**Background**
A wholesaler of school science supplies wants a wooden two-legged walking robot kit with the outline of a monkey. Pupils of ten and over build it in class, see how a turning motor makes a walk, and take it home. The wholesaler buys 20,000 kits a year and reopens the price every year. We are a laser-cutting shop for educational kits.

**Goals**
- It walks forward on a level school desk with no guiding hand, and covers 1 m in 20 s or less.
- It runs on 3 V, takes no more than 0.9 W in walking, and walks for 6 hours on one set of ordinary household cells.
- Pupils see the moving parts at work.
- The kit costs us no more than €3.00, packed, without cells.

**Constraints**
- Built, and at any point of its stride, it fits a storage space 100 mm long, 120 mm wide and 140 mm high.
- It weighs no more than 125 g with cells.
- Pupils have one small cross-head screwdriver and white glue. There is no soldering in class.
- Cells are changed without tools and with the robot whole.
- Pupils will hold the feet while the motor runs, and will let bare wires touch. Neither may make anything dangerously hot; the electric toy standard IEC 62115 applies.
- Sheet stock of 2 mm nominal arrives anywhere from 1.8 to 2.2 mm thick, and the kit must go together with all of it.
- There is no money for moulds, and we can spend four minutes of bench work on a kit.

## Design

**What a stride asks for**

At the 125 g limit the robot weighs 1.23 N. It has no ankle to shift its weight, so each leg must carry everything while the other swings. That gives me two problems: feet that reach under the middle, and a drive that lifts the body twice a turn.

One motor or two? A small 1:48 gear motor weighs about 28 g. I expect 110 g with one, so a second makes 138 g and breaks the mass limit, besides what it costs. One motor with a shaft out of both sides drives two cranks half a turn apart, which also keeps the legs in step.

For the leg I compare a four-bar linkage with a crank and slot. The four-bar needs another link and pivot on each side. The slot needs only a screw at the shoulder, and pupils can see it slide. I take the slot.

The crank radius is 6 mm and the shoulder sits 38 mm above the shaft. The leg swings asin(6/38) = 9° each way. With the floor 52 mm below the crank pin, the foot moves 6 + 52 × 0.156 = 14 mm each way, so two steps gain about 56 mm a turn. The feet pass 12 mm apart in height, and their inner toes are about 5 mm high where they cross, which leaves 7 mm. A 4 mm crank would leave 3 mm.

**Torque, current and cells**

Lifting takes 1.23 N × 6 mm = 7.4 mN m. With friction and starting I count on peaks of about 10 and a mean of 5 to 6. The gear motor is rated at 15 mN m, stalls at 40 and runs free at 110 rpm on 3 V.

At 5.5 mN m it draws 0.15 + 0.75 × 5.5/40 = 0.25 A, or 0.76 W. Six hours take 1.5 Ah. AAA cells hold about 1 Ah and fall short; AA cells give about 2 Ah at this current. Two AAs weigh 47 g, so they hang under the cranks, where they keep the centre of mass low.

A held foot stalls the motor, and touching leads short the cells. A resettable fuse that holds 0.3 A and trips at 0.6 A goes in series at the left terminal. Stalled on fresh cells, 3.1 V through at most 5 ohm with a new fuse gives 0.62 A, only 3% above the trip current, so whether it trips is to be tested. The fuse also cuts the stall torque to about 25 mN m, still over twice the peak.

**A torso that grips the motor**

The motor stands upright. Lying down, its 28 g would sit about 25 mm from the shaft and pull the centre of mass 28 × 25/110 = 6 mm off centre, nearly all the margin I have at the heel.

Solid 2 mm wood would split along the grain at slots and mortises, so the woodwork is all basswood plywood: 19 pieces in eight shapes, laser-cut from one thickness. Mortises are 2.4 mm wide, because the thickest sheet would fill 2.2 mm with nothing to spare. Centred on 2 mm plates, those round the side plates would leave a 2.2 mm one no room on its outer side, so they lie 0.1 mm further out. Tenons are 0.1 mm wider than their mortises are long, so they hold while the white glue sets.

The side plates lie on the gearbox, 18.8 mm apart, located by its shaft bosses and a peg. Front and back plates close the box on tenons. The floor plate hangs in closed mortises, because it carries the cells and takes the pull when one is taken out. Two strips of 3 mm foam tape hold the battery holder and let the gearbox's end lug clear it by 0.3 mm.

At each shoulder a doubler is glued to the side plate and a bar is screwed over it. The bar's two screws bite in 4 mm of wood; the side plate alone would give 2 mm.

**Pivots that a pupil can't clamp**

A plain screw driven home would lock the leg, and one left slack works loose. The four pivot screws therefore have a plain step 2.5 mm long that seats hard and leaves a 2 mm leg 0.5 mm free, or 0.3 mm on the thickest sheet. A 3 mm nylon spacer brings the shoulder's seat to 18.4 mm from the middle, against 18.5 mm at the crank, so the legs stand parallel.

Each crank is two discs, so its screw also bites in 4 mm. They push onto the shaft's flats until flush with its end. A loose 2 mm nylon spacer behind them stops discs that are pushed too far; on the thickest sheet it still has 0.5 mm of play. Steel on wood and plastic on plastic are lightly loaded: 1.23 N on the crank hole's 4 × 2 mm is 0.15 MPa. Their wear over six hours is to be tested; ball bearings would only spend the price.

**Feet that don't tip it over**

Each leg is an upside-down T with two crossbars as feet. The inner toes reach 10.3 mm past the robot's middle, so one leg bears it. Fore and aft the feet stand 55 mm apart. I estimate that the landing heel comes down about 7 mm behind the centre of mass, still to be tested. Feet 45 mm apart would give away 5 mm of that.

The body's weight acts 19.7 mm inboard of the leg, so the leg bends sideways: 1.1 N × 19.7 mm = 22 N mm on 4.5 mm³ at the crank hole, or 5 MPa. I allow plywood about 30.

**Wires, order and service**

Our bench solders both leads to the motor and the fuse to the holder. The red lead rises behind the back plate. The blue one rises outside the right leg and arches over it.

The pupil puts the floor plate over the gearbox lug, then adds the sides with their doublers, the front and back, the shoulder bars, the crank spacers and discs, and the taped holder. Each leg gets its feet, shoulder screw and spacer first, then goes on as one and takes its crank screw. Last, the two free wire ends are twisted on and the cells clipped in. The torso is glued round the motor, so a dead motor means a new torso.

**Check against the brief**

- Size: met. About 89 mm long at full stride against 100, 107 mm over the toes against 120, and 122 mm high over the blue lead against 140.
- Mass: about 110 g by estimate; to be weighed.
- Speed: to be tested. 110 × (3.1 − 0.25 × 5)/(3 − 0.15 × 3.3) = 81 rpm, times 56 mm, gives 76 mm/s against 50. Tired cells bring it below 50: 47 at 2.4 V. I ask the wholesaler if fresh cells alone must make 20 s.
- Walking unguided: to be tested.
- Power: 0.76 W at 3 V by calculation; to be tested. Six hours: to be tested.
- Visible motion: partly met; cranks, slots and legs are all outside, but the gears turn inside a closed gearbox. Is that enough? I ask the wholesaler.
- Heat: missed with this open holder; the stalled motor's own heat is to be tested. At 2.4 V a stalled motor draws about 0.5 A, which may not trip the fuse. If the motor gets too hot at 0.6 A, or 0.6² × 3.3 = 1.2 W, it needs a cut-out that its own heat trips; a fuse that trips below 0.5 A would not hold the 0.25 A of walking. A wire laid across the holder's own lugs bypasses it. A closed holder with a snap lid, a covered switch and two leads must replace this one and house the fuse, which trips hot; price and size need checking. Conformity with IEC 62115 isn't shown; the kit must be tested to it with that holder fitted.
- Screwdriver and glue only: met in kind, but pushing a disc on may take 40 to 70 N by estimate, which is hard for a child's thumb. The kit's instructions therefore have it pressed on at the desk's edge with the head hanging over, as the ears stand 0.5 mm further out than the disc. To be tested.
- Cell change: to be tested. The cells pass over the front toes only when the legs have stopped in a suitable position. Otherwise the cranks must be turned by hand, which the gears must stand. The closed holder will hang lower and must still leave its lid and the cells a way out past the toes.
- Sheet from 1.8 to 2.2 mm: met at pivots and cranks. In its mortise a 2.2 mm sheet has 0.2 mm to spare, and a 1.8 mm one sits looser, with 0.6 mm of play; whether thick sheet goes in and glue holds the thin is to be tested.
- No moulds: met as drawn, since every piece is laser-cut or bought; the closed holder must be a stock one too. Four minutes of bench work: to be tested.
- Price: not costed. One motor, one sheet thickness, slots for links and no ball bearings serve it.

Weak spots: 3 N sideways at a sole puts 3 × 52/4.5 = 35 MPa in the leg, so a fall can break it. The leg must grow from 11 to 14 mm wide, which gives 3 × 52/6.5 = 24 MPa, and then be drop-tested. The open switch lever hangs in the toes' path, though the motor is dead then; the covered switch must keep clear of them. The blue lead passes the right leg by about 1 mm and must be bent with care; it still needs a clip, placed to hold it clear of the wider leg too.

The model below still has the open holder, 11 mm legs and no clip. Release waits for the closed holder, the wider legs, the clip, the stalled motor's heat and all that is still to be tested, costed or answered above.

design.py (build123d, millimetres) builds the pieces and their assembly, and ends with product, the parts list, where each made piece names the folder of its shop programs. Part 1 of 2:

FILE: design.py
"""Wooden walking robot kit: one gear motor turns two cranks half a turn apart, and each crank carries a slotted leg."""

from math import acos, atan2, cos, degrees, pi, radians, sin, tan

from build123d import *


# The robot faces +x, and its right side is -y. Heights in the torso count from the output shaft.
RIGHT, LEFT = -1, 1
SIDES = (RIGHT, LEFT)

# Basswood plywood and its joints. The face and belly are burnt lines, which are left off.
PLY, THICK_PLY = 2, 2.2  # nominal, and the thickest that arrives
MORTISE_W = THICK_PLY + 0.2
GRIP = 0.1  # between the cut edges of tenon and mortise: holds the joint while its glue sets
END_PLAY = 0.3  # at each end of what lies between the face plates
LEAD_IN = 0.4  # chamfer on the tenons' ends
PILOT_D, CLEAR_D = 1.8, 2.5  # holes in which a screw bites, or through which it clamps

# Washer-head tapping screws. The four that the legs run on are step screws, which are tightened onto their plain step.
SCREW_D, SCREW_PITCH, SCREW_POINT = 2.3, 1, 1.5
SHORT_SCREW, CRANK_SCREW, LONG_SCREW = 8, 8, 10  # under the head; their points end inside the torso or behind the discs
STEP_L, CRANK_STEP_D, SHOULDER_STEP_D = 2.5, 4, 3  # the wider step bears on wood, the other on nylon
FLANGE_D, WIDE_FLANGE_D, FLANGE_H = 5.4, 7, 0.5
HEAD_D, HEAD_H = 4, 1.8
RECESS_L, RECESS_W, RECESS_DEPTH = 2.4, 0.6, 1.1

# TT gear motor 1:48, 70 long with its end lug; the gearbox lies inside the torso
BOX_W, BOX_T, BOX_R, BOX_WALL = 22.4, 18.8, 4, 1.1
BOX_BOTTOM, BOX_TOP = -11, 26
NOSE_L, NOSE_W, NOSE_T, NOSE_HOLE_D = 5, 5, 2.5, 2.5  # the end lug
COLLAR_T, COLLAR_TOP = 17, 37.5
MOUNT_D, MOUNT_BOSS_D, MOUNT_PITCH, MOUNT_Z = 3, 4.6, 17.5, 20.5
BOSS_D, BOSS_H = 7.2, 1  # round each end of the shaft
PEG_D, PEG_Z = 4, 11
HOOK_W, HOOK_T, HOOK_OUT, HOOK_LIP, HOOK_Z = 3, 1.2, 2.5, 2.4, 34.5
SHAFT_D, SHAFT_FLATS, SHAFT_L, FLAT_L, SHAFT_BORE, SHAFT_CHAMFER = 5.4, 3.7, 37, 7, 1.9, 0.3
RATED_TORQUE, STALL_TORQUE, FREE_RPM = 0.015, 0.04, 110  # N m and rpm of the output shaft at 3 V
RUN = 0.1  # play of the gears and shafts in their bores

# Its gear train: 8:32, 12:36, 16:32, 16:32
MODULE, PRESSURE_ANGLE, BACKLASH = 0.5, 20, 0.12
MOTOR_TEETH, MOTOR_SHIFT = 8, 0.4
CROWN_TEETH, CROWN_PINION = 32, 12
FIRST_TEETH, SECOND_TEETH, OUTPUT_TEETH, SMALL_TEETH = 36, 32, 32, 16
AXLE_D, AXLE_L = 2, 18
AXLE_Z = MODULE * (OUTPUT_TEETH + SMALL_TEETH) / 2
CROWN_HUB_D, CROWN_RIM_D, CROWN_RIM_W = 4, 17.2, 1.2
CROWN_HUB, CROWN_WEB, CROWN_SMALL = (-8.2, -5.2), (-5.2, -4), (-4, 1.4)  # from, to along the axle
FIRST_WHEEL, FIRST_SMALL = (-1.3, 1.3), (1.3, 5.1)
SECOND_WHEEL, SECOND_SMALL, SECOND_HUB = (2.9, 5), (5, 8.2), (1.5, 2.9)
OUTPUT_WHEEL = (5.2, 8.2)
PINION_L, PINION_Z = 4.5, 18

# Its size 130 motor; heights count from the can's front face
CAN_D, CAN_FLATS, CAN_L, CAN_WALL = 20, 15, 20.5, 0.5
CAP_L, CAP_WALL, CAP_BOSS_D, CAP_BOSS_H = 4.5, 1.2, 10, 2
CRIMP_W, CRIMP_H, CRIMP_SLIT = 2, 1.5, 1  # the can's two tabs, which hold the cap
BUSH_D, BUSH_H = 6, 1.6
MAGNET_BORE, MAGNET_W, MAGNET_SPAN = 13.2, 11, (3, 15)
SPINDLE_D, SPINDLE_SPAN = 2, (-8.5, 27.5)
CORE_D, CORE_SPAN, POLE_GAP = 12.6, (5, 13), 1.6
COIL_D, COIL_SPAN = 10, (2.5, 15.5)
COMMUTATOR_D, COMMUTATOR_SPAN = 4, (15.5, 23.5)
TAG_X, TAG_W, TAG_T, TAG_OUT, TAG_Z = 5, 2.4, 0.3, 2.5, 22.5
STRAP_W, STRAP_T, STRAP_RING_D = 6, 0.6, 13

# Torso
SEAT_PLAY = 0.3  # round the gearbox's bosses, peg and lug, and under its end
TORSO_IN = BOX_T / 2  # the side plates lie on the gearbox
TORSO_BOTTOM = BOX_BOTTOM - SEAT_PLAY - PLY
SIDE_W, SIDE_TOP = 24, 42.5
TENON_W, TENON_Z = 6, 14.5
FLOOR_TENON_W, FLOOR_Z = 8, TORSO_BOTTOM + PLY / 2
STIRRUP_W, STIRRUP_H, STIRRUP_R = 14, MORTISE_W + 2 * PLY, 1.5  # closes the floor plate's mortise, under the crank
WINDOW_W, WINDOW_BOTTOM, WINDOW_TOP = 11, 27, 35
FACE_W, HEAD_Z = 30, 33.5
KNOB_W, KNOB_TOP, KNOB_R = 9, 53, 2
EAR_W, EAR_H, EAR_Y, EAR_Z, EAR_NECK = 4, 10, 17, 39, 4

# Shoulders
SHOULDER_Z = 38
BAR_L, BAR_H, BAR_R, BAR_EDGE = SIDE_W - 2 * END_PLAY, 9, 2, 3.5
BAR_SCREW_X = BAR_L / 2 - BAR_EDGE
BAR_IN = TORSO_IN + 2 * PLY
BAR_OUT = BAR_IN + PLY
SPACER_BORE, SPACER_D, SPACER_L = 2.2, 5, 3  # self-retaining nylon spacer, which grips the screw's thread
SPACER_OUT = BAR_OUT + SPACER_L

# Cranks
DISC_D, CRANK_R = 23, 6
DISC_OUT = SHAFT_L / 2
DISC_IN = DISC_OUT - 2 * PLY
DISC_BORE, DISC_FLATS, DISC_RELIEF_D = SHAFT_D + 0.1, SHAFT_FLATS - 0.15, 4.2
CRANK_SPACER_BORE, CRANK_SPACER_D, CRANK_SPACER_L = 6, 9, 2  # nylon; leaves the cranks end play on the thickest sheet too

# Legs; heights count from the crank screw
SIDE_PLAY = STEP_L - PLY  # the legs are meant to stand parallel
STEP_PLAY = 0.2  # of the screws' steps in hole and slot
LEG_IN = (DISC_OUT + SPACER_OUT + SIDE_PLAY) / 2
LEG_OUT = LEG_IN + PLY
LEG_W, LEG_TOP, LEG_R = 11, 55, 2
SLOT_W, SLOT_BOTTOM, SLOT_TOP = SHOULDER_STEP_D + STEP_PLAY, 26, 47.5
NOTCH_DEPTH = 5.5
BEAM_L, BEAM_H, BEAM_TOP, BEAM_R = 63, 10, -36, 1.5
BEAM_BOTTOM = BEAM_TOP - BEAM_H

# Feet; widths count outward from the leg's outer face
FOOT_X, FOOT_TENON_W = 27.5, 5
SOLE_H = 6
POST_W, POST_H, POST_R, ANKLE_R = 7, 11, 4, 2
OUTER_TOE, INNER_TOE = 33, 31
TOE_BEND, TOE_BEND_H, TOE_TIP_H, TOE_TIP_R = 8, 3.8, 1.4, 0.7

# Holder for two AA cells with a knife switch; heights count from its closed face
PAD_L, PAD_W, PAD_T = 23, 8, 3  # a strip of foam tape on each side of the gearbox's lug
PAD_Y = (TORSO_IN + NOSE_T / 2) / 2
HOLDER_TOP = TORSO_BOTTOM - PAD_T  # low enough to clear the lug
HOLDER_L, HOLDER_W, HOLDER_H, HOLDER_X = 58, 32, 14, -0.5
HOLDER_WALL, HOLDER_R, HOLDER_EDGE_R, SWITCH_WALL = 1.2, 1.5, 4, 3.7
CLIP_H = 11  # the long walls and the middle rib reach past the cells' axes, and leave each bay a throat of 13.6
FINGER_L, FINGER_H, FINGER_R = 11, 6.5, 2.5
SLITS, SLIT_H = ((-22, 2.5), (21.5, 6)), 8  # middle and width of the rear and the front one
FIXING_D = 3  # a spare screw hole above each cell
CELL_D, CELL_L, NUB_D, NUB_H = 14.3, 50.3, 5.1, 1.2  # IEC LR6
BAY_D, CELL_Y, CELL_Z = 14.6, 7.7, -8.3
BAY_REAR, BAY_FRONT = HOLDER_WALL - HOLDER_L / 2, HOLDER_L / 2 - SWITCH_WALL
CONTACT_T, CONTACT_D = 0.3, 8
LUG_W, WIDE_LUG_W, LUG_HOLE_D, FRONT_LUG_L, REAR_LUG_H = 3.5, 5.5, 1.6, 7, 4.5
EYE_Z = REAR_LUG_H - LUG_W / 2
SPRING_D, SPRING_TIP_D, SPRING_WIRE, SPRING_TURNS = 7, 3, 0.4, 3
SPRING_SEAT = 0.04  # by which its ends press on contact and cell
SPRING_L = BAY_FRONT - BAY_REAR - 2 * CONTACT_T - CELL_L
LEVER_L, LEVER_W, LEVER_T, LEVER_SWING = 17, 5, 0.6, 110
HANDLE_L, HANDLE_D, HANDLE_R = 6, 4.5, 1.5
HANDLE_AHEAD, HANDLE_PLAY = 1.3, 0.5  # its axis lies ahead of the blade: shut, it stands 2 proud of the front wall
TANG_L, TANG_W, TANG_PRESS = 4, 2, 0.08  # of the blade in the handle
LEVER_X, LEVER_Y, LEVER_Z, LEVER_GAP = 27.4, 6, -10, 1.2  # the pivot and its slot
RIVET_D, RIVET_HEAD_D, STUD_PRESS = 2, 3.6, 0.2  # the stud springs the shut lever aside
LEAD_D = 1.3

# Radial resettable fuse against a stalled motor and leads that touch; it lies on the holder behind the torso
FUSE_L, FUSE_W, FUSE_T, FUSE_R = 8, 7.4, 3, 1.2
FUSE_LEG_D, FUSE_LEG_L, FUSE_PITCH, FUSE_BEND_R = 0.5, 3, 5.1, 0.6
FUSE_X = BAY_REAR + CONTACT_T + FUSE_LEG_D / 2 + FUSE_LEG_L
FUSE_Y = CELL_Y - LUG_W / 2 - FUSE_PITCH / 2 - FUSE_BEND_R

CRANK_ANGLE = -50  # from upright, forward
PIN = {side: (-side * CRANK_R * sin(radians(CRANK_ANGLE)), -side * CRANK_R * cos(radians(CRANK_ANGLE))) for side in SIDES}
LEG_LEAN = {side: degrees(atan2(-x, SHOULDER_Z - z)) for side, (x, z) in PIN.items()}
TORSO_LEAN = -LEG_LEAN[LEFT]
SHAFT_HEIGHT = SOLE_H - BEAM_BOTTOM + CRANK_R * cos(radians(CRANK_ANGLE + TORSO_LEAN))

SECOND_RATIO, FIRST_RATIO = -OUTPUT_TEETH / SMALL_TEETH, -SECOND_TEETH / SMALL_TEETH
CROWN_RATIO, ROTOR_RATIO = -FIRST_TEETH / CROWN_PINION, -CROWN_TEETH / MOTOR_TEETH
SECOND_ANGLE = CRANK_ANGLE * SECOND_RATIO
FIRST_ANGLE = SECOND_ANGLE * FIRST_RATIO
CROWN_ANGLE = FIRST_ANGLE * CROWN_RATIO
ROTOR_ANGLE = CROWN_ANGLE * ROTOR_RATIO

TORSO = Pos(0, 0, SHAFT_HEIGHT) * Rot(0, TORSO_LEAN, 0)
CRANK = TORSO * Rot(0, CRANK_ANGLE, 0)
LEG = {side: TORSO * Pos(x, 0, z) * Rot(0, LEG_LEAN[side], 0) for side, (x, z) in PIN.items()}
GEARBOX = TORSO * Rot(90, 0, 0)
MOTOR = TORSO * Pos(0, 0, BOX_TOP)
HOLDER = TORSO * Pos(HOLDER_X, 0, HOLDER_TOP)
LEVER = HOLDER * Pos(LEVER_X, -LEVER_Y, LEVER_Z) * Plane.YZ.location * Rot(0, 0, -LEVER_SWING)

FROM_BOTTOM, FROM_TOP = (Align.CENTER, Align.MIN), (Align.CENTER, Align.MAX)
STANDING, HANGING = (Align.CENTER, Align.CENTER, Align.MIN), (Align.CENTER, Align.CENTER, Align.MAX)


def tenon(width):
    """A tenon along +x from its shoulder, one sheet long, for a mortise of that width."""
    with BuildSketch() as sketch:
        Rectangle(PLY, width + GRIP, align=(Align.MIN, Align.CENTER))
        chamfer(sketch.vertices().group_by(Axis.X)[-1], LEAD_IN)
    return sketch.sketch


def flatted(diameter, flats):
    """A circle with two flats that face along y."""
    with BuildSketch() as sketch:
        Circle(diameter / 2)
        Rectangle(diameter + 1, flats, mode=Mode.INTERSECT)
    return sketch.sketch


def layer(outline, span, mode=Mode.ADD):
    """Extrudes an outline from one height to another in the piece that is being built."""
    return extrude(Plane.XY.offset(span[0]) * outline, amount=span[1] - span[0], dir=(0, 0, 1), mode=mode)


def disc(diameter):
    """A full circle as an outline."""
    with BuildSketch() as sketch:
        Circle(diameter / 2)
    return sketch.sketch


# Plywood pieces


def make_face_plate():
    """Front and back of the torso: a domed head with a knob and two ears."""
    with BuildPart() as plate:
        with BuildSketch():
            with Locations((0, TORSO_BOTTOM)):
                Rectangle(FACE_W, HEAD_Z - TORSO_BOTTOM, align=FROM_BOTTOM)
            with Locations((0, HEAD_Z)):
                Circle(FACE_W / 2)
                RectangleRounded(KNOB_W, KNOB_TOP - HEAD_Z, KNOB_R, align=FROM_BOTTOM)
            with Locations((0, EAR_Z)):
                Rectangle(2 * EAR_Y, EAR_NECK)
                with GridLocations(2 * EAR_Y, 0, 2, 1):
                    SlotOverall(EAR_H, EAR_W, rotation=90)
            with Locations((0, TENON_Z)), GridLocations(2 * TORSO_IN + THICK_PLY, 0, 2, 1):  # centred on the thickest side plates
                Rectangle(MORTISE_W, TENON_W, mode=Mode.SUBTRACT)
        extrude(amount=PLY)
    return plate.part


def make_side_plate():
    """Seats the gearbox by its boss and peg; the window clears the hook of the motor's strap."""
    with BuildPart() as plate:
        with BuildSketch():
            with Locations((0, TORSO_BOTTOM)):
                Rectangle(SIDE_W, SIDE_TOP - TORSO_BOTTOM, align=FROM_BOTTOM)
            with Locations((0, FLOOR_Z)):  # a closed mortise, in which the floor plate hangs with the cells
                RectangleRounded(STIRRUP_W, STIRRUP_H, STIRRUP_R)
                Rectangle(FLOOR_TENON_W, MORTISE_W, mode=Mode.SUBTRACT)
            with Locations((0, TENON_Z)), PolarLocations(SIDE_W / 2, 2):
                add(tenon(TENON_W))
            Circle((BOSS_D + SEAT_PLAY) / 2, mode=Mode.SUBTRACT)
            with Locations((0, PEG_Z)):
                Circle((PEG_D + SEAT_PLAY) / 2, mode=Mode.SUBTRACT)
            with Locations((0, WINDOW_BOTTOM)):
                Rectangle(WINDOW_W, WINDOW_TOP - WINDOW_BOTTOM, align=FROM_BOTTOM, mode=Mode.SUBTRACT)
            with Locations((0, SHOULDER_Z)), GridLocations(BAR_SCREW_X, 0, 3, 1):
                Circle(PILOT_D / 2, mode=Mode.SUBTRACT)
        extrude(amount=PLY)
    return plate.part


def make_floor_plate():
    # Closes the torso under the gearbox, lets its lug through and takes the holder's tape
    with BuildPart() as plate:
        with BuildSketch():
            Rectangle(SIDE_W - 2 * END_PLAY, 2 * TORSO_IN)
            with PolarLocations(TORSO_IN, 2, start_angle=90):
                add(tenon(FLOOR_TENON_W))
            Rectangle(NOSE_W + 2 * SEAT_PLAY, NOSE_T + 2 * SEAT_PLAY, mode=Mode.SUBTRACT)
        extrude(amount=PLY)
    return plate.part


def make_doubler():
    # Glued on the side plate, flush with its top and both its edges, so that the screws bite in twice the wood
    with BuildPart() as doubler:
        with BuildSketch():
            Rectangle(SIDE_W, BAR_H)
            with GridLocations(BAR_SCREW_X, 0, 3, 1):
                Circle(PILOT_D / 2, mode=Mode.SUBTRACT)
        extrude(amount=PLY)
    return doubler.part


def make_shoulder_bar():
    """Lies between the face plates and is clamped on the doubler; the shoulder screw bites in its middle."""
    with BuildPart() as bar:
        with BuildSketch():
            RectangleRounded(BAR_L, BAR_H, BAR_R)
            Circle(PILOT_D / 2, mode=Mode.SUBTRACT)
            with GridLocations(2 * BAR_SCREW_X, 0, 2, 1):
                Circle(CLEAR_D / 2, mode=Mode.SUBTRACT)
        extrude(amount=PLY)
    return bar.part


def make_crank_disc():
    """Two are pushed onto the TT shaft's flats (5.4 x 3.7) by a flat face, flush with its end, with glue between them. The two sides use opposite pilot holes."""
    with BuildPart() as crank:
        with BuildSketch():
            Circle(DISC_D / 2)
            add(flatted(DISC_BORE, DISC_FLATS), mode=Mode.SUBTRACT)
            Circle(DISC_RELIEF_D / 2, mode=Mode.SUBTRACT)
            with GridLocations(0, 2 * CRANK_R, 1, 2):
                Circle(PILOT_D / 2, mode=Mode.SUBTRACT)
        extrude(amount=PLY)
    return crank.part


def make_leg():
    """An upside-down T that turns on the crank screw's step and slides on the shoulder screw's."""
    with BuildPart() as leg:
        with BuildSketch():
            with Locations((0, BEAM_BOTTOM)):
                RectangleRounded(BEAM_L, BEAM_H, BEAM_R, align=FROM_BOTTOM)
                RectangleRounded(LEG_W, LEG_TOP - BEAM_BOTTOM, LEG_R, align=FROM_BOTTOM)
            Circle((CRANK_STEP_D + STEP_PLAY) / 2, mode=Mode.SUBTRACT)
            with Locations((0, (SLOT_BOTTOM + SLOT_TOP) / 2)):
                SlotOverall(SLOT_TOP - SLOT_BOTTOM, SLOT_W, rotation=90, mode=Mode.SUBTRACT)
            with Locations((0, LEG_TOP)):
                Rectangle(PLY, NOTCH_DEPTH, align=FROM_TOP, mode=Mode.SUBTRACT)
            with Locations((0, BEAM_BOTTOM + BEAM_H / 2)), GridLocations(2 * FOOT_X, 0, 2, 1):
                Rectangle(MORTISE_W, FOOT_TENON_W, mode=Mode.SUBTRACT)
        extrude(amount=PLY)
    return leg.part


def make_foot():
    """A crossbar under the leg's beam, glued along its post and tenon. Its inner toe reaches past the robot's middle, so that one foot bears it."""
    with BuildPart() as foot:
        with BuildSketch() as sketch:
            with BuildLine():
                for root, tip, way in ((POST_W, OUTER_TOE, 1), (-PLY, -INNER_TOE, -1)):
                    instep = Line((root, SOLE_H), (tip - way * TOE_BEND, TOE_BEND_H))
                    TangentArc(instep @ 1, (tip, TOE_TIP_H), tangent=instep % 1)
                Polyline((OUTER_TOE, TOE_TIP_H), (OUTER_TOE, 0), (-INNER_TOE, 0), (-INNER_TOE, TOE_TIP_H))
                Polyline((POST_W, SOLE_H), (POST_W, SOLE_H + POST_H), (0, SOLE_H + POST_H), (0, SOLE_H), (-PLY, SOLE_H))
            make_face()
            fillet(sketch.vertices().group_by(Axis.Y)[-1].sort_by(Axis.X)[-1], POST_R)
            fillet(sketch.vertices().sort_by_distance((POST_W, SOLE_H, 0))[0], ANKLE_R)
            fillet(sketch.vertices().filter_by_position(Axis.Y, -1, TOE_TIP_H + 0.1), TOE_TIP_R)
            with Locations((0, SOLE_H + BEAM_H / 2)):
                add(tenon(FOOT_TENON_W), rotation=180)
        extrude(amount=PLY, dir=(0, 0, 1))
    return foot.part


# Small bought pieces


def make_screw(length, flange_d, step_d=None):
    with BuildPart() as screw:
        with BuildSketch(Plane.XZ):
            with BuildLine():
                Polyline((0, HEAD_H), (0, -length), (SCREW_D / 10, -length), (SCREW_D / 2, SCREW_POINT - length), (SCREW_D / 2, 0),
                         (flange_d / 2, 0), (flange_d / 2, FLANGE_H), (HEAD_D / 2, FLANGE_H))
                crown = Line((0, HEAD_H), (HEAD_D / 6, HEAD_H))
                TangentArc(crown @ 1, (HEAD_D / 2, FLANGE_H), tangent=(1, 0))
            make_face()
        revolve(axis=Axis.Z)
        if step_d:
            Cylinder(step_d / 2, STEP_L, align=HANGING)
        with Locations((0, 0, HEAD_H)):
            Box(RECESS_L, RECESS_W, RECESS_DEPTH, align=HANGING, mode=Mode.SUBTRACT)
            Box(RECESS_W, RECESS_L, RECESS_DEPTH, align=HANGING, mode=Mode.SUBTRACT)
    return screw.part


def make_short_screw():
    return make_screw(SHORT_SCREW, WIDE_FLANGE_D)


def make_crank_screw():
    return make_screw(CRANK_SCREW, FLANGE_D, CRANK_STEP_D)


def make_long_screw():
    return make_screw(LONG_SCREW, FLANGE_D, SHOULDER_STEP_D)


def make_spacer():
    # Keeps the leg's top as far out as the crank does
    with BuildPart() as spacer:
        Cylinder(SPACER_D / 2, SPACER_L, align=STANDING)
        Hole(SPACER_BORE / 2)
    return spacer.part


def make_crank_spacer():
    # Stops discs that are pushed past the shaft's end, before the crank screw's point can reach the side plate
    with BuildPart() as spacer:
        Cylinder(CRANK_SPACER_D / 2, CRANK_SPACER_L, align=STANDING)
        Hole(CRANK_SPACER_BORE / 2)
    return spacer.part


def make_foam_pad():
    with BuildPart() as pad:
        Box(PAD_L, PAD_W, PAD_T, align=HANGING)
    return pad.part


def make_fuse():
    """One leg is bent to lie across the left terminal's lug, and the other takes the red lead."""
    with BuildPart() as fuse:
        Box(FUSE_L, FUSE_W, FUSE_T, align=(Align.MIN, Align.CENTER, Align.CENTER))
        fillet(fuse.edges().filter_by(Axis.Z), FUSE_R)
        with BuildLine() as bent:
            FilletPolyline((FUSE_R, FUSE_PITCH / 2), (-FUSE_LEG_L, FUSE_PITCH / 2), (-FUSE_LEG_L, FUSE_PITCH / 2 + FUSE_BEND_R + LUG_W), radius=FUSE_BEND_R)
        with BuildSketch(Plane(bent.line @ 0, z_dir=bent.line % 0)):
            Circle(FUSE_LEG_D / 2)
        sweep()
        with Locations((FUSE_R, -FUSE_PITCH / 2)):
            Cylinder(FUSE_LEG_D / 2, FUSE_LEG_L + FUSE_R, rotation=(0, -90, 0), align=STANDING)
    return fuse.part


def make_cell():
    with BuildPart() as cell:
        Cylinder(CELL_D / 2, CELL_L - NUB_H, align=STANDING)
        chamfer(cell.edges().filter_by(GeomType.CIRCLE), 0.4)
        Cylinder(NUB_D / 2, CELL_L, align=STANDING)
    return cell.part


# The bought gear motor. Shells and gears have the output shaft along z and the motor toward +y.


def make_shell(peg):
    """Half of the gearbox, from the parting up, with the bores in which shaft and axle run."""
    with BuildPart() as shell:
        with BuildSketch() as outline:
            with Locations((0, BOX_BOTTOM)):
                Rectangle(BOX_W, BOX_TOP - BOX_BOTTOM, align=FROM_BOTTOM)
            fillet(outline.vertices().group_by(Axis.Y)[0], BOX_R)
        extrude(amount=BOX_T / 2)
        with BuildSketch():
            offset(outline.sketch, -BOX_WALL)
            with Locations((0, MOUNT_Z)), GridLocations(MOUNT_PITCH, 0, 2, 1):
                Circle(MOUNT_BOSS_D / 2, mode=Mode.SUBTRACT)
        extrude(amount=BOX_T / 2 - BOX_WALL, mode=Mode.SUBTRACT)
        with BuildSketch():
            with Locations((0, BOX_BOTTOM - NOSE_L / 2)):
                Rectangle(NOSE_W, NOSE_L)
                Circle(NOSE_HOLE_D / 2, mode=Mode.SUBTRACT)
        extrude(amount=NOSE_T / 2)
        with BuildSketch(Plane.XZ.offset(-BOX_TOP)):
            add(flatted(BOX_W - RUN, COLLAR_T))
            add(flatted(CAN_D, CAN_FLATS), mode=Mode.SUBTRACT)
            Rectangle(2 * BOX_W, BOX_T, align=FROM_TOP, mode=Mode.SUBTRACT)
        extrude(amount=COLLAR_TOP - BOX_TOP, dir=(0, 1, 0))
        with BuildSketch(Plane.YZ):
            with Locations((HOOK_Z, COLLAR_T / 2)):
                Rectangle(HOOK_T, HOOK_OUT, align=(Align.MAX, Align.MIN))
            with Locations((HOOK_Z, COLLAR_T / 2 + HOOK_OUT)):
                Rectangle(HOOK_LIP, HOOK_T, align=(Align.MAX, Align.MAX))
        extrude(amount=HOOK_W / 2, both=True)
        with Locations((0, 0, BOX_T / 2)):
            Cylinder(BOSS_D / 2, BOSS_H, align=STANDING)
        if peg:
            with Locations((0, PEG_Z, BOX_T / 2)):
                Cylinder(PEG_D / 2, PLY, align=STANDING)
        Hole((SHAFT_D + RUN) / 2)
        with Locations((0, MOUNT_Z)), GridLocations(MOUNT_PITCH, 0, 2, 1):
            Hole(MOUNT_D / 2)
        with Locations((0, AXLE_Z)):
            Cylinder(AXLE_D / 2, AXLE_L, mode=Mode.SUBTRACT)
        with Locations((0, BOX_TOP)):
            Cylinder(BUSH_D / 2, 2 * BUSH_H, rotation=(90, 0, 0), mode=Mode.SUBTRACT)
    return shell.part


def make_gearbox():
    return make_shell(peg=True)


def make_gearbox_lid():
    return make_shell(peg=False)


def gear(teeth, shift=0, wheel=False):
    """Involute teeth. A pinion has a tooth on each axis, and a wheel a gap."""
    pitch, slope = MODULE * teeth / 2, radians(PRESSURE_ANGLE)
    base, root, tip = pitch * cos(slope), pitch - (1.25 - shift) * MODULE, pitch + (1 + shift / 2) * MODULE
    half = (pi * MODULE / 2 + 2 * shift * MODULE * tan(slope) - BACKLASH / 2) / (2 * pitch) + tan(slope) - slope

    def flank(radius, way):
        roll = acos(min(base / radius, 1))
        return Vector(radius, 0).rotate(Axis.Z, way * degrees(half - tan(roll) + roll))

    start = max(base, root)
    with BuildSketch() as tooth:
        with BuildLine():
            for way in SIDES:
                ThreePointArc(flank(start, way), flank((start + tip) / 2, way), flank(tip, way))
            Line(flank(tip, -1), flank(tip, 1))
            Polyline(flank(start, -1), (0, 0), flank(start, 1))
        make_face()
    with BuildSketch() as sketch:
        Circle(root)
        with PolarLocations(0, teeth, start_angle=180 / teeth if wheel else 0):
            add(tooth.sketch)
    return sketch.sketch


def make_output_shaft():
    with BuildPart() as shaft:
        Cylinder(SHAFT_D / 2, SHAFT_L)
        with Locations(*((0, 0, side * (SHAFT_L - FLAT_L) / 2) for side in SIDES)):
            Cylinder(SHAFT_BORE / 2, FLAT_L, mode=Mode.SUBTRACT)
            with GridLocations(0, SHAFT_FLATS + SHAFT_D, 1, 2):
                Box(SHAFT_D, SHAFT_D, FLAT_L, mode=Mode.SUBTRACT)
        ends = shaft.faces().sort_by(Axis.Z)
        chamfer(ends[0].outer_wire().edges() + ends[-1].outer_wire().edges(), SHAFT_CHAMFER)
        layer(gear(OUTPUT_TEETH, wheel=True), OUTPUT_WHEEL)
    return shaft.part


def make_second_gear():
    # Turns on the axle and drives the output gear
    with BuildPart() as compound:
        layer(disc(CROWN_HUB_D), SECOND_HUB)
        layer(gear(SECOND_TEETH, wheel=True), SECOND_WHEEL)
        layer(gear(SMALL_TEETH), SECOND_SMALL)
        Hole((AXLE_D + RUN) / 2)
    return compound.part


def make_first_gear():
    # Idles on the output shaft
    with BuildPart() as compound:
        layer(gear(FIRST_TEETH, wheel=True), FIRST_WHEEL)
        layer(gear(SMALL_TEETH), FIRST_SMALL)
        Hole((SHAFT_D + RUN) / 2)
    return compound.part


def make_crown_gear():
    # Turns the drive through a right angle
    level = -MODULE * (MOTOR_TEETH / 2 + MOTOR_SHIFT)
    root, tip = level - 1.25 * MODULE, level + 0.8 * MODULE
    half = {z: pi * MODULE / 4 - BACKLASH / 2 - (z - level) * tan(radians(PRESSURE_ANGLE)) for z in (root, tip)}
    with BuildPart() as tooth:
        with BuildSketch(Plane.YZ):
            Polygon((-half[root], root), (half[root], root), (half[tip], tip), (-half[tip], tip), align=None)
        extrude(amount=CROWN_RIM_W - 2 * RUN)
    with BuildPart() as crown:
        layer(disc(CROWN_HUB_D), CROWN_HUB)
        layer(disc(CROWN_RIM_D), (CROWN_WEB[0], root))
        layer(disc(CROWN_RIM_D - 2 * CROWN_RIM_W), (CROWN_WEB[1], root), Mode.SUBTRACT)
        with PolarLocations(CROWN_RIM_D / 2 - CROWN_RIM_W + RUN, CROWN_TEETH, start_angle=180 / CROWN_TEETH):
            add(tooth.part)
        layer(gear(CROWN_PINION), CROWN_SMALL)
        Hole((AXLE_D + RUN) / 2)
    return crown.part


def make_gear_axle():
    with BuildPart() as axle:
        Cylinder(AXLE_D / 2, AXLE_L)
    return axle.part


def make_motor_pinion():
    with BuildPart() as pinion:
        layer(gear(MOTOR_TEETH, MOTOR_SHIFT), (0, PINION_L))
        Hole(SPINDLE_D / 2)
    return pinion.part


def make_motor_can():
    with BuildPart() as can:
        layer(flatted(CAN_D, CAN_FLATS), (0, CAN_L))
        layer(flatted(CAN_D - 2 * CAN_WALL, CAN_FLATS - 2 * CAN_WALL), (CAN_WALL, CAN_L), Mode.SUBTRACT)
        with BuildSketch():
            Circle(CAN_D / 2)
            Circle(CAN_D / 2 - CAN_WALL, mode=Mode.SUBTRACT)
            Rectangle(2 * CAN_D, CRIMP_W, mode=Mode.INTERSECT)
        extrude(amount=CAN_L + CRIMP_H)
        with Locations((0, 0, CAN_L)), GridLocations(0, CRIMP_W + CRIMP_SLIT, 1, 2):
            Box(2 * CAN_D, CRIMP_SLIT, CRIMP_H, align=HANGING, mode=Mode.SUBTRACT)
        layer(disc(BUSH_D), (-BUSH_H, 0))
        Hole((SPINDLE_D + RUN) / 2)
    return can.part


def make_motor_magnet():
    # Ferrite shell against a round side of the can
    with BuildPart() as magnet:
        with BuildSketch(Plane.XY.offset(MAGNET_SPAN[0])):
            Circle(CAN_D / 2 - CAN_WALL)
            Rectangle(CAN_D, MAGNET_W, align=(Align.MIN, Align.CENTER), mode=Mode.INTERSECT)
            Circle(MAGNET_BORE / 2, mode=Mode.SUBTRACT)
        extrude(amount=MAGNET_SPAN[1] - MAGNET_SPAN[0])
    return magnet.part


def make_motor_rotor():
    # Three wound poles and a commutator
    with BuildPart() as rotor:
        layer(disc(CORE_D), CORE_SPAN)
        layer(disc(COIL_D), COIL_SPAN)
        with PolarLocations(COMMUTATOR_D / 2, 3):
            Box(CORE_D, POLE_GAP, CAN_L, align=(Align.MIN, Align.CENTER, Align.MIN), mode=Mode.SUBTRACT)
        layer(disc(COMMUTATOR_D), COMMUTATOR_SPAN)
        layer(disc(SPINDLE_D), SPINDLE_SPAN)
    return rotor.part


def make_motor_brush():
    """A leaf that lies on the commutator and ends outside the cap as a solder tag."""
    with BuildPart() as brush:
        with BuildSketch(Plane.XY.offset(-TAG_W / 2)):
            inside, outside = CAP_WALL - CAN_FLATS / 2, -CAN_FLATS / 2 - TAG_OUT
            with BuildLine():
                Polyline((COMMUTATOR_D / 2, TAG_W), (COMMUTATOR_D / 2, -TAG_W), (TAG_X, inside + 1), (TAG_X, outside),
                         (TAG_X + TAG_T, outside), (TAG_X + TAG_T, inside + 1), (COMMUTATOR_D / 2 + TAG_T, -TAG_W), (COMMUTATOR_D / 2 + TAG_T, TAG_W), close=True)
            make_face()
        extrude(amount=TAG_W, dir=(0, 0, 1))
    return brush.part


def make_motor_cap():
    with BuildPart() as cap:
        layer(flatted(CAN_D, CAN_FLATS), (CAN_L, CAN_L + CAP_L))
        layer(flatted(CAN_D - 2 * CAP_WALL, CAN_FLATS - 2 * CAP_WALL), (CAN_L, CAN_L + CAP_L - CAP_WALL), Mode.SUBTRACT)
        with BuildSketch(Plane.XY.offset(CAN_L)):  # a groove for each of the can's tabs
            Rectangle(2 * CAN_D, CRIMP_W + 2 * CRIMP_SLIT)
            Circle(CAN_D / 2 - CAN_WALL, mode=Mode.SUBTRACT)
        extrude(amount=CAP_L, mode=Mode.SUBTRACT)
        layer(disc(CAP_BOSS_D), (CAN_L + CAP_L, CAN_L + CAP_L + CAP_BOSS_H))
        layer(disc(SPINDLE_D + RUN), SPINDLE_SPAN, Mode.SUBTRACT)
        with Locations((0, -CAN_FLATS / 2, TAG_Z)), GridLocations(2 * TAG_X + TAG_T, 0, 2, 1):
            Box(TAG_T, 2 * CAP_WALL + 1, TAG_W, mode=Mode.SUBTRACT)
    return cap.part


def make_motor_strap():
    """A clear band over the cap, with an eye on each shell's hook."""
    top, eye = CAN_L + CAP_L, HOOK_Z - BOX_TOP
    end = eye - HOOK_LIP - STRAP_T
    with BuildPart() as strap:
        with BuildSketch(Plane.YZ) as band:
            with Locations((0, end)):
                Rectangle(COLLAR_T + 2 * STRAP_T, top + STRAP_T - end, align=FROM_BOTTOM)
                fillet(band.vertices().group_by(Axis.Y)[-1], 2 * STRAP_T)
                Rectangle(COLLAR_T, top - end, align=FROM_BOTTOM, mode=Mode.SUBTRACT)
        extrude(amount=STRAP_W / 2, both=True)
        layer(disc(STRAP_RING_D), (top, top + STRAP_T))
        Hole(CAP_BOSS_D / 2)
        with Locations((0, 0, eye - HOOK_T)):
            Box(HOOK_W, BOX_T, HOOK_LIP, align=STANDING, mode=Mode.SUBTRACT)
    return strap.part


# The bought holder, open side down, with its switch at the front


def make_holder():
    with BuildPart() as holder:
        with BuildSketch():
            RectangleRounded(HOLDER_L, HOLDER_W, HOLDER_R)
        extrude(amount=-HOLDER_H)
        with BuildSketch(Plane.YZ) as end:
            Rectangle(HOLDER_W, HOLDER_H, align=FROM_TOP)
            fillet(end.vertices().group_by(Axis.Y)[0], HOLDER_EDGE_R)
        extrude(amount=HOLDER_L, both=True, mode=Mode.INTERSECT)
        with BuildSketch(Plane.YZ.offset(BAY_REAR)):  # two bays; wall and rib curl in and clip each cell from both sides
            with Locations((0, CELL_Z)), GridLocations(2 * CELL_Y, 0, 2, 1):
                Circle(BAY_D / 2)
            with Locations((0, -CLIP_H)):
                Rectangle(HOLDER_W, HOLDER_H, align=FROM_TOP)
        extrude(amount=BAY_FRONT - BAY_REAR, mode=Mode.SUBTRACT)
        with BuildSketch(Plane.XZ):  # finger gap and slits in both long walls
            with Locations((0, -FINGER_H)):
                RectangleRounded(FINGER_L, HOLDER_H, FINGER_R, align=FROM_TOP)
            for x, width in SLITS:
                with Locations((x, -SLIT_H)):
                    RectangleRounded(width, HOLDER_H, 1, align=FROM_TOP)
        extrude(amount=HOLDER_W, both=True, mode=Mode.SUBTRACT)
        with BuildSketch(Plane.YZ.offset(LEVER_X)):  # the lever's slot, whose floor and end stop it
            with Locations((-LEVER_Y, LEVER_Z)):
                Circle(LEVER_W / 2 + RUN)
                for angle in (0, LEVER_SWING / 2, LEVER_SWING):
                    with Locations(Rot(0, 0, -angle)):
                        Rectangle(HOLDER_W, LEVER_W, align=(Align.MIN, Align.CENTER))
                Rectangle(HOLDER_W, HOLDER_H, align=(Align.MIN, Align.MAX))
        extrude(amount=LEVER_GAP / 2, both=True, mode=Mode.SUBTRACT)
        room = HANDLE_D / 2 + HANDLE_PLAY  # the open corner in which the shut handle lies
        with Locations((LEVER_X + HANDLE_AHEAD - room, LEVER_L - LEVER_Y - 2 * HANDLE_PLAY, LEVER_Z + room)):
            Box(HOLDER_H, HOLDER_H, HOLDER_H, align=(Align.MIN, Align.MIN, Align.MAX), mode=Mode.SUBTRACT)
        with Locations((BAY_FRONT, 0, LEVER_Z)), GridLocations(0, 2 * LEVER_Y, 1, 2):
            Cylinder(RIVET_D / 2, 2 * (LEVER_X - BAY_FRONT), rotation=(0, 90, 0), mode=Mode.SUBTRACT)
        with Locations((BAY_REAR, 0, CELL_Z)), GridLocations(0, 2 * CELL_Y, 1, 2):
            Cylinder(RIVET_D / 2, 2 * HOLDER_WALL, rotation=(0, 90, 0), mode=Mode.SUBTRACT)
        with GridLocations(0, 2 * CELL_Y, 1, 2):
            Hole(FIXING_D / 2)
        for x, y, width in ((BAY_REAR, -CELL_Y, LUG_W), (BAY_REAR, CELL_Y, LUG_W), (BAY_FRONT - CONTACT_T, -CELL_Y, LUG_W), (BAY_FRONT - CONTACT_T, CELL_Y, WIDE_LUG_W)):
            with Locations((x, y)):
                Box(CONTACT_T, width, HOLDER_H, align=(Align.MIN, Align.CENTER, Align.CENTER), mode=Mode.SUBTRACT)
    return holder.part


def contact(lug_width, lug_top):
    """A contact plate at the end of a bay, with a stem that rises through the holder's floor."""
    with BuildSketch(Plane.YZ) as sketch:
        with Locations((0, CELL_Z)):
            Circle(CONTACT_D / 2)
            Rectangle(lug_width, lug_top - CELL_Z, align=FROM_BOTTOM)
    return sketch.sketch


def make_terminal():
    """A rear contact, riveted to the end wall, with an eye for its lead."""
    with BuildPart() as terminal:
        extrude(contact(LUG_W, EYE_Z), amount=CONTACT_T)
        with BuildSketch(Plane.YZ), Locations((0, EYE_Z)):
            Circle(LUG_W / 2)
        extrude(amount=CONTACT_T)
        with Locations((0, 0, EYE_Z)):
            Cylinder(LUG_HOLE_D / 2, 2 * CONTACT_T, rotation=(0, 90, 0), mode=Mode.SUBTRACT)
        with Locations(Location((0, 0, CELL_Z), (0, -90, 0))):
            Cylinder(RIVET_D / 2, HOLDER_WALL, align=STANDING)
            with Locations((0, 0, HOLDER_WALL)):
                Cylinder(RIVET_HEAD_D / 2, CONTACT_T, align=STANDING)
    return terminal.part


def make_switch_contact(lug_width, pivot):
    """The lug is bent flat on the holder. The rivet clamps the lever as its pivot, or is the stud that the lever rides onto."""
    wall, head = LEVER_X - LEVER_GAP / 2 - BAY_FRONT + CONTACT_T, (LEVER_GAP - LEVER_T) / 2
    with BuildPart() as plate:
        extrude(contact(lug_width, 0), amount=CONTACT_T)
        with BuildSketch() as lug:
            Rectangle(FRONT_LUG_L, lug_width, align=(Align.MIN, Align.CENTER))
            fillet(lug.vertices().group_by(Axis.X)[-1], 0.45 * lug_width)
            if pivot:
                with Locations((FRONT_LUG_L - LUG_W / 2 - 0.5, 0)):
                    Circle(LUG_HOLE_D / 2, mode=Mode.SUBTRACT)
        extrude(amount=CONTACT_T)
        with Locations(Location((0, (CELL_Y - LEVER_Y) * (1 if pivot else -1), LEVER_Z), (0, 90, 0))):
            Cylinder(RIVET_D / 2, wall + (LEVER_GAP if pivot else 0), align=STANDING)
            if pivot:
                with Locations((0, 0, wall), (0, 0, wall + head + LEVER_T)):
                    Cylinder(RIVET_HEAD_D / 2, head, align=STANDING)
            else:
                with Locations((0, 0, wall)):
                    Cone(RIVET_HEAD_D / 2, RIVET_D / 3, head + STUD_PRESS, align=STANDING)
    return plate.part


def make_pivot_contact():
    return make_switch_contact(LUG_W, pivot=True)


def make_stud_contact():
    return make_switch_contact(WIDE_LUG_W, pivot=False)


def make_cell_spring():
    # Conical coil at a cell's minus end: 6 long when free, and drawn as the cell squeezes it
    rise, quarters = SPRING_L - SPRING_WIRE + 2 * SPRING_SEAT, 4 * SPRING_TURNS
    points = [Vector((SPRING_D + (SPRING_TIP_D - SPRING_D) * n / quarters) / 2, 0, SPRING_WIRE / 2 - SPRING_SEAT + rise * n / quarters).rotate(Axis.Z, 90 * n)
              for n in range(quarters + 1)]
    with BuildPart() as spring:
        with BuildLine() as coil:
            half_turn = ThreePointArc(*points[:3])
            for end in points[4::2]:
                half_turn = TangentArc(half_turn @ 1, end, tangent=half_turn % 1)
        with BuildSketch(Plane(coil.line @ 0, z_dir=coil.line % 0)):
            Circle(SPRING_WIRE / 2)
        sweep()
    return spring.part


def make_switch_lever():
    with BuildPart() as lever:
        with BuildSketch():
            with Locations(((LEVER_L - LEVER_W / 2) / 2, 0)):
                SlotOverall(LEVER_L + LEVER_W / 2, LEVER_W)
            Rectangle(LEVER_L + TANG_L, TANG_W, align=(Align.MIN, Align.CENTER))
            Circle(RIVET_D / 2, mode=Mode.SUBTRACT)
        extrude(amount=LEVER_T / 2, both=True)
    return lever.part


def make_switch_handle():
    """Pressed onto the blade's tang, where a finger reaches it from the front."""
    with BuildPart() as handle:
        with BuildSketch(Plane.YZ.offset(LEVER_L)), Locations((0, HANDLE_AHEAD)):
            Circle(HANDLE_D / 2)
        extrude(amount=HANDLE_L)
        fillet(handle.edges().group_by(Axis.X)[-1], HANDLE_R)
        Box(LEVER_L + TANG_L, TANG_W - TANG_PRESS, LEVER_T - TANG_PRESS, align=(Align.MIN, Align.CENTER, Align.CENTER), mode=Mode.SUBTRACT)
    return handle.part


# Places


def flank(frame, side, inner):
    """A plywood piece that stands fore and aft, with its inner face that far from the middle."""
    return frame * Pos(0, side * inner + (PLY if side == LEFT else 0), 0) * Rot(90, 0, 0)


def outward(frame, side, x, out, z):
    """A screw or spacer whose +z points away from the robot's middle."""
    return frame * Pos(x, side * out, z) * Rot(-side * 90, 0, 0)


def foot_place(side, x):
    """A foot across its leg, with the post outside and the tenon in the beam."""
    return LEG[side] * Pos(x - side * PLY / 2, side * LEG_OUT, BEAM_BOTTOM - SOLE_H) * Rot(0, 0, side * 90) * Rot(90, 0, 0)


def spot(frame, x, y, z):
    """A point of that frame, in the product's."""
    return list((frame * Pos(x, y, z)).position)


def way(frame, x, y, z):
    """A direction of that frame, in the product's."""
    return list((frame * Pos(x, y, z)).position - frame.position)

if __name__ == "__main__":
    face_plate, side_plate, floor_plate, shoulder_bar = make_face_plate(), make_side_plate(), make_floor_plate(), make_shoulder_bar()
    doubler, crank_disc, leg, foot = make_doubler(), make_crank_disc(), make_leg(), make_foot()
    short_screw, crank_screw, long_screw = make_short_screw(), make_crank_screw(), make_long_screw()
    spacer, crank_spacer, foam_pad = make_spacer(), make_crank_spacer(), make_foam_pad()
    magnet, brush, cell, terminal, cell_spring = make_motor_magnet(), make_motor_brush(), make_cell(), make_terminal(), make_cell_spring()
    rear_seat, front_seat = BAY_REAR + CONTACT_T, BAY_FRONT - CONTACT_T

    assembly = Compound(children=[
        *[flank(TORSO, side, TORSO_IN) * side_plate for side in SIDES],  # Side plate
        *[TORSO * Rot(0, 0, turn) * Pos(SIDE_W / 2, 0, 0) * Plane.YZ.location * face_plate for turn in (0, 180)],  # Face plate
        TORSO * Pos(0, 0, TORSO_BOTTOM) * floor_plate,  # Floor plate-1
        *[flank(TORSO * Pos(0, 0, SHOULDER_Z), side, BAR_IN - PLY) * doubler for side in SIDES],  # Doubler
        *[flank(TORSO * Pos(0, 0, SHOULDER_Z), side, BAR_IN) * shoulder_bar for side in SIDES],  # Shoulder bar
        *[flank(CRANK, side, inner) * crank_disc for side in SIDES for inner in (DISC_IN, DISC_IN + PLY)],  # Crank disc
        *[flank(LEG[side], side, LEG_IN) * leg for side in SIDES],  # Leg
        *[foot_place(side, x) * foot for side in SIDES for x in (FOOT_X, -FOOT_X)],  # Foot
        *[outward(TORSO, side, x, BAR_OUT, SHOULDER_Z) * short_screw for side in SIDES for x in (BAR_SCREW_X, -BAR_SCREW_X)],  # Short screw
        *[outward(LEG[side], side, 0, DISC_OUT + STEP_L, 0) * crank_screw for side in SIDES],  # Crank screw
        *[outward(TORSO, side, 0, SPACER_OUT + STEP_L, SHOULDER_Z) * long_screw for side in SIDES],  # Long screw
        *[outward(TORSO, side, 0, BAR_OUT, SHOULDER_Z) * spacer for side in SIDES],  # Spacer
        *[outward(CRANK, side, 0, DISC_IN - CRANK_SPACER_L, 0) * crank_spacer for side in SIDES],  # Crank spacer
        GEARBOX * Rot(0, 180, 0) * make_gearbox(),  # Gearbox-1
        GEARBOX * make_gearbox_lid(),  # Gearbox lid-1
        CRANK * Rot(90, 0, 0) * make_output_shaft(),  # Output shaft-1
        GEARBOX * Pos(0, AXLE_Z, 0) * Rot(0, 0, -SECOND_ANGLE) * make_second_gear(),  # Second gear-1
        GEARBOX * Rot(0, 0, -FIRST_ANGLE) * make_first_gear(),  # First gear-1
        GEARBOX * Pos(0, AXLE_Z, 0) * Rot(0, 0, -CROWN_ANGLE) * make_crown_gear(),  # Crown gear-1
        GEARBOX * Pos(0, AXLE_Z, 0) * make_gear_axle(),  # Gear axle-1
        TORSO * Pos(0, 0, PINION_Z) * Rot(0, 0, ROTOR_ANGLE) * make_motor_pinion(),  # Motor pinion-1
        MOTOR * make_motor_rotor(),  # Motor rotor-1
        MOTOR * make_motor_can(),  # Motor can-1
        *[MOTOR * Rot(0, 0, turn) * magnet for turn in (0, 180)],  # Motor magnet
        *[MOTOR * Pos(0, 0, TAG_Z) * Rot(0, turn, 0) * brush for turn in (0, 180)],  # Motor brush
        MOTOR * make_motor_cap(),  # Motor cap-1
        MOTOR * make_motor_strap(),  # Motor strap-1
        *[TORSO * Pos(0, side * PAD_Y, TORSO_BOTTOM) * foam_pad for side in SIDES],  # Foam pad
        HOLDER * make_holder(),  # Holder-1
        *[HOLDER * Pos(BAY_REAR, side * CELL_Y, 0) * terminal for side in SIDES],  # Terminal
        HOLDER * Pos(front_seat, -CELL_Y, 0) * make_pivot_contact(),  # Pivot contact-1
        HOLDER * Pos(front_seat, CELL_Y, 0) * make_stud_contact(),  # Stud contact-1
        HOLDER * Pos(rear_seat, -CELL_Y, CELL_Z) * Rot(0, 90, 0) * cell_spring,  # Cell spring-1
        HOLDER * Pos(front_seat, CELL_Y, CELL_Z) * Rot(0, -90, 0) * cell_spring,  # Cell spring-2
        LEVER * make_switch_lever(),  # Switch lever-1
        LEVER * make_switch_handle(),  # Switch handle-1
        HOLDER * Pos(FUSE_X, FUSE_Y, FUSE_T / 2) * make_fuse(),  # Fuse-1
        HOLDER * Pos(rear_seat + SPRING_L, -CELL_Y, CELL_Z) * Rot(0, 90, 0) * cell,  # Cell-1
        HOLDER * Pos(front_seat - SPRING_L, CELL_Y, CELL_Z) * Rot(0, -90, 0) * cell,  # Cell-2
    ])

    GEAR_MOTOR = "TT gear motor 3 V 0.9 W with 1:48 gearbox and double shaft"
    CELL_HOLDER = "battery holder 2 x AA with knife switch, 3 V 2 A"
    ACROSS, UP, AHEAD = [0, 1, 0], way(TORSO, 0, 0, 1), way(TORSO, 1, 0, 0)
    DOWN, BACK = way(TORSO, 0, 0, -1), way(TORSO, -1, 0, 0)
    FROM_RIGHT, FROM_LEFT = [0, -1, 0], [0, 1, 0]
    cell_drop, cell_slide = way(TORSO, 0, 0, -13.2), way(TORSO, 62, 0, 0)

    def plywood(folder):
        return {"folder": folder, "material": "plywood", "finish": "plywood"}

    def tapping_screw(length, step_d=None):
        thread = {"male": True, "d": SCREW_D, "pitch": -SCREW_PITCH, "from": [0, 0, -STEP_L if step_d else 0], "to": [0, 0, -length]}
        name = f"washer-head tapping screw {SCREW_D}x{length}, cross recess" + (f", with a plain step {step_d} x {STEP_L}" if step_d else "")
        return {"bought": name, "material": "steel", "finish": "nickel", "threads": [thread]}

    def nylon(kind, bore, diameter, length):
        return {"bought": f"{kind} {bore} x {diameter} x {length}", "material": "PA6", "finish": "white plastic"}

    def part_of(unit, material, finish, grams):
        return {"bought": unit, "material": material, "finish": finish, "grams": grams}

    def lead(finish, points):
        """A wire through points of the torso; it runs at each from the point before toward the next."""
        at = [Vector(point) for point in points]
        ways = [(at[min(n + 1, len(at) - 1)] - at[max(n - 1, 0)]).normalized() for n in range(len(at))]
        return {"d": LEAD_D, "finish": finish, "through": [["torso", spot(TORSO, *p), way(TORSO, *w)] for p, w in zip(at, ways)]}

    tag_y, tag_z = -(CAN_FLATS + TAG_OUT) / 2, BOX_TOP + TAG_Z
    red_way = [(HOLDER_X + FUSE_X - FUSE_LEG_L, FUSE_Y - FUSE_PITCH / 2, HOLDER_TOP + FUSE_T / 2), (-29, -2, -12), (-27.5, -6, -6.5), (-25.5, -7.5, 1),
               (-23, -8, 8), (-18.5, -8.5, 16), (-16, -9, 30), (-16.5, -10, 44), (-15.5, -10, 49.5), (-12, -9, 53), (-6, -6.5, 54.5), (0, -4, 54.5),
               (5, -3, 54.5), (8.5, -4, 53.5), (9.8, -6, 51.5), (8.5, -8, 49.5), (TAG_X + TAG_T, tag_y, tag_z)]
    blue_way = [(HOLDER_X + BAY_REAR, -CELL_Y, HOLDER_TOP + EYE_Z), (-24, -12, -12.5), (-19, -17.5, -11.5), (-14.5, -23, -7.5), (-7.5, -25, 1), (-2, -25, 15),
                (1.5, -25, 28), (1.5, -25, 41), (-1, -24.5, 52), (-3, -24, 60), (-5, -20, 63), (-7.5, -15.5, 60.5), (-10, -12, 56), (-10, -10, 51.5),
                (-TAG_X - TAG_T, tag_y, tag_z)]

    gear_motor = {
        "Gearbox": part_of(GEAR_MOTOR, "ABS", "#d8b818 plastic", 3),
        "Gearbox lid": part_of(GEAR_MOTOR, "ABS", "#d8b818 plastic", 3),
        "Output shaft": part_of(GEAR_MOTOR, "acetal (POM)", "white plastic", 1.6),
        "Second gear": part_of(GEAR_MOTOR, "acetal (POM)", "white plastic", 0.8),
        "First gear": part_of(GEAR_MOTOR, "acetal (POM)", "white plastic", 1),
        "Crown gear": part_of(GEAR_MOTOR, "acetal (POM)", "white plastic", 0.7),
        "Gear axle": part_of(GEAR_MOTOR, "steel", "steel", 0.4),
        "Motor pinion": part_of(GEAR_MOTOR, "acetal (POM)", "white plastic", 0.1),
        "Motor rotor": part_of(GEAR_MOTOR, "steel", "copper", 7),
        "Motor can": part_of(GEAR_MOTOR, "steel", "zinc steel", 5.5),
        "Motor magnet": part_of(GEAR_MOTOR, "ferrite", "dark grey paint", 2),
        "Motor brush": part_of(GEAR_MOTOR, "phosphor bronze", "copper", 0.1),
        "Motor cap": part_of(GEAR_MOTOR, "PA6", "black plastic", 0.8),
        "Motor strap": part_of(GEAR_MOTOR, "PVC", "clear", 0.3),
    }
    holder = {
        "Holder": part_of(CELL_HOLDER, "ABS", "black plastic", 8.5),
        "Terminal": part_of(CELL_HOLDER, "steel", "nickel", 0.2),
        "Pivot contact": part_of(CELL_HOLDER, "steel", "nickel", 0.3),
        "Stud contact": part_of(CELL_HOLDER, "steel", "nickel", 0.3),
        "Cell spring": part_of(CELL_HOLDER, "spring steel", "nickel", 0.05),
        "Switch lever": {**part_of(CELL_HOLDER, "spring steel", "nickel", 0.5), "flexible": True},
        "Switch handle": part_of(CELL_HOLDER, "ABS", "grey plastic", 0.1),
    }

    product = {
        "name": "Wooden walking robot kit",
        "yearly": 20000,
        "pieces": {
            "Face plate": plywood("face_plate"),
            "Side plate": plywood("side_plate"),
            "Floor plate": plywood("floor_plate"),
            "Doubler": plywood("doubler"),
            "Shoulder bar": plywood("shoulder_bar"),
            "Crank disc": plywood("crank_disc"),
            "Leg": plywood("leg"),
            "Foot": plywood("foot"),
            "Short screw": tapping_screw(SHORT_SCREW),
            "Crank screw": tapping_screw(CRANK_SCREW, CRANK_STEP_D),
            "Long screw": tapping_screw(LONG_SCREW, SHOULDER_STEP_D),
            "Spacer": nylon("self-retaining nylon spacer", SPACER_BORE, SPACER_D, SPACER_L),
            "Crank spacer": nylon("nylon spacer", CRANK_SPACER_BORE, CRANK_SPACER_D, CRANK_SPACER_L),
            "Foam pad": {"bought": f"double-sided foam tape {PAD_W} x {PAD_T}", "material": "foam", "finish": "black rubber"},  # black polyethylene foam
            "Fuse": {"bought": "resettable PTC fuse MF-R030, holds 0.3 A, trips at 0.6 A", "material": "PA6", "finish": "#c89a2c plastic", "grams": 0.3},
            "Cell": {"bought": "CELL AA", "finish": "#c23a55 paint", "grams": 23.5},
            **gear_motor,
            **holder,
        },
        "bodies": {
            "torso": ["Side plate-1"],
            "crank": ["Output shaft-1", "Crank disc-1", "Crank disc-2", "Crank disc-3", "Crank disc-4", "Crank screw-1", "Crank screw-2", "Crank spacer-1", "Crank spacer-2"],
            "right leg": ["Leg-1", "Foot-1", "Foot-2"],
            "left leg": ["Leg-2", "Foot-3", "Foot-4"],
            "second gear": ["Second gear-1"],
            "first gear": ["First gear-1"],
            "crown gear": ["Crown gear-1"],
            "rotor": ["Motor rotor-1", "Motor pinion-1"],
            "lever": ["Switch lever-1", "Switch handle-1"],
        },
        "joins": [
            *[[f"Side plate-{side}", f"Face plate-{face}", "glue"] for side in (1, 2) for face in (1, 2)],
            *[["Floor plate-1", f"Side plate-{side}", "glue"] for side in (1, 2)],
            *[[f"Doubler-{side}", f"Side plate-{side}", "glue"] for side in (1, 2)],
            *[[f"Crank disc-{n}", f"Crank disc-{n + 1}", "glue"] for n in (1, 3)],
            *[["Output shaft-1", f"Crank disc-{n}", "press"] for n in (1, 2, 3, 4)],
            *[[f"Foot-{n}", f"Leg-{(n + 1) // 2}", "glue"] for n in (1, 2, 3, 4)],
            *[[f"Spacer-{n}", f"Long screw-{n}", "press"] for n in (1, 2)],
            *[[f"Foam pad-{n}", other, "glue"] for n in (1, 2) for other in ("Floor plate-1", "Holder-1")],
            *[[f"Cell-{n}", "Holder-1", "snap"] for n in (1, 2)],
            ["Fuse-1", "Terminal-2", "solder"],
            ["Switch handle-1", "Switch lever-1", "press"],
        ],
        # The crank and shoulder screws are tight on their steps, which keep their heads clear of the legs.
        # Each shoulder swings 9 degrees each way and slides 12: its screw is the pin of a loop.
        # The switch is open at 0 and shut at the end of its swing, and only then does the crank run.
        "joints": [
            {"name": "crank", "type": "hinge", "on": "torso", "moves": "crank", "at": spot(TORSO, 0, 0, 0), "axis": ACROSS, "after": {"switch": LEVER_SWING}},
            {"name": "right hip", "type": "hinge", "on": "crank", "moves": "right leg", "at": spot(LEG[RIGHT], 0, -LEG_IN - PLY / 2, 0), "axis": ACROSS},
            {"name": "left hip", "type": "hinge", "on": "crank", "moves": "left leg", "at": spot(LEG[LEFT], 0, LEG_IN + PLY / 2, 0), "axis": ACROSS},
            {"name": "second gear", "type": "hinge", "on": "torso", "moves": "second gear", "at": spot(TORSO, 0, 0, AXLE_Z), "axis": ACROSS},
            {"name": "first gear", "type": "hinge", "on": "torso", "moves": "first gear", "at": spot(TORSO, 0, 0, 0), "axis": ACROSS},
            {"name": "crown gear", "type": "hinge", "on": "torso", "moves": "crown gear", "at": spot(TORSO, 0, 0, AXLE_Z), "axis": ACROSS},
            {"name": "rotor", "type": "hinge", "on": "torso", "moves": "rotor", "at": spot(MOTOR, 0, 0, 0), "axis": UP},
            {"name": "switch", "type": "hinge", "on": "torso", "moves": "lever", "at": spot(HOLDER, LEVER_X, -LEVER_Y, LEVER_Z), "axis": AHEAD,
             "range": [0, LEVER_SWING], "holds_by": ["Switch lever-1", "Pivot contact-1"]},
        ],
        "stops": [{"joint": "switch", "at": end, "between": ["Switch lever-1", "Holder-1"]} for end in (0, LEVER_SWING)],
        "bends": [["Switch lever-1", "Stud contact-1"]],
        "loops": [
            {"between": [body, "torso"], "type": "slot", "at": spot(TORSO, 0, side * (LEG_IN + PLY / 2), SHOULDER_Z), "axis": ACROSS, "along": way(LEG[side], 0, 0, 1)}
            for body, side in (("right leg", RIGHT), ("left leg", LEFT))
        ],
        "couples": [
            {"follows": "second gear", "drive": "crank", "ratio": SECOND_RATIO, "between": ["Second gear-1", "Output shaft-1"]},
            {"follows": "first gear", "drive": "second gear", "ratio": FIRST_RATIO, "between": ["First gear-1", "Second gear-1"]},
            {"follows": "crown gear", "drive": "first gear", "ratio": CROWN_RATIO, "between": ["Crown gear-1", "First gear-1"]},
            {"follows": "rotor", "drive": "crown gear", "ratio": ROTOR_RATIO, "between": ["Motor pinion-1", "Crown gear-1"]},
        ],
        "drives": [{"joint": "crank", "by": ["Motor can-1", "Motor rotor-1"], "rated": RATED_TORQUE, "peak": STALL_TORQUE, "speed": 6 * FREE_RPM}],
        "balances": True,
        # One rail: 3 V from two AA cells in series. Walking takes 0.25 A, which the fuse holds. There is no board, sensor or brake.
        # Stalled, 3.1 V drive 0.62 A or more through motor (3.3 ohm), fuse (0.9 to 1.4) and cells (0.3): the cranks give 0.025 N m until the fuse trips.
        # Left cell plus > left terminal > fuse > red lead > front brush > rotor > rear brush > blue lead > right terminal > spring >
        # right cell > pivot contact > lever > stud contact > spring > left cell minus. Opening the lever stops the motor.
        # Each lead comes to its own tag from the outer side and is soldered there, clear of the other pole
        # The blue lead arches over the right leg's whole stroke, where a loose one would lie against the leg's edge
        "cables": [lead("red plastic", red_way), lead("blue plastic", blue_way)],
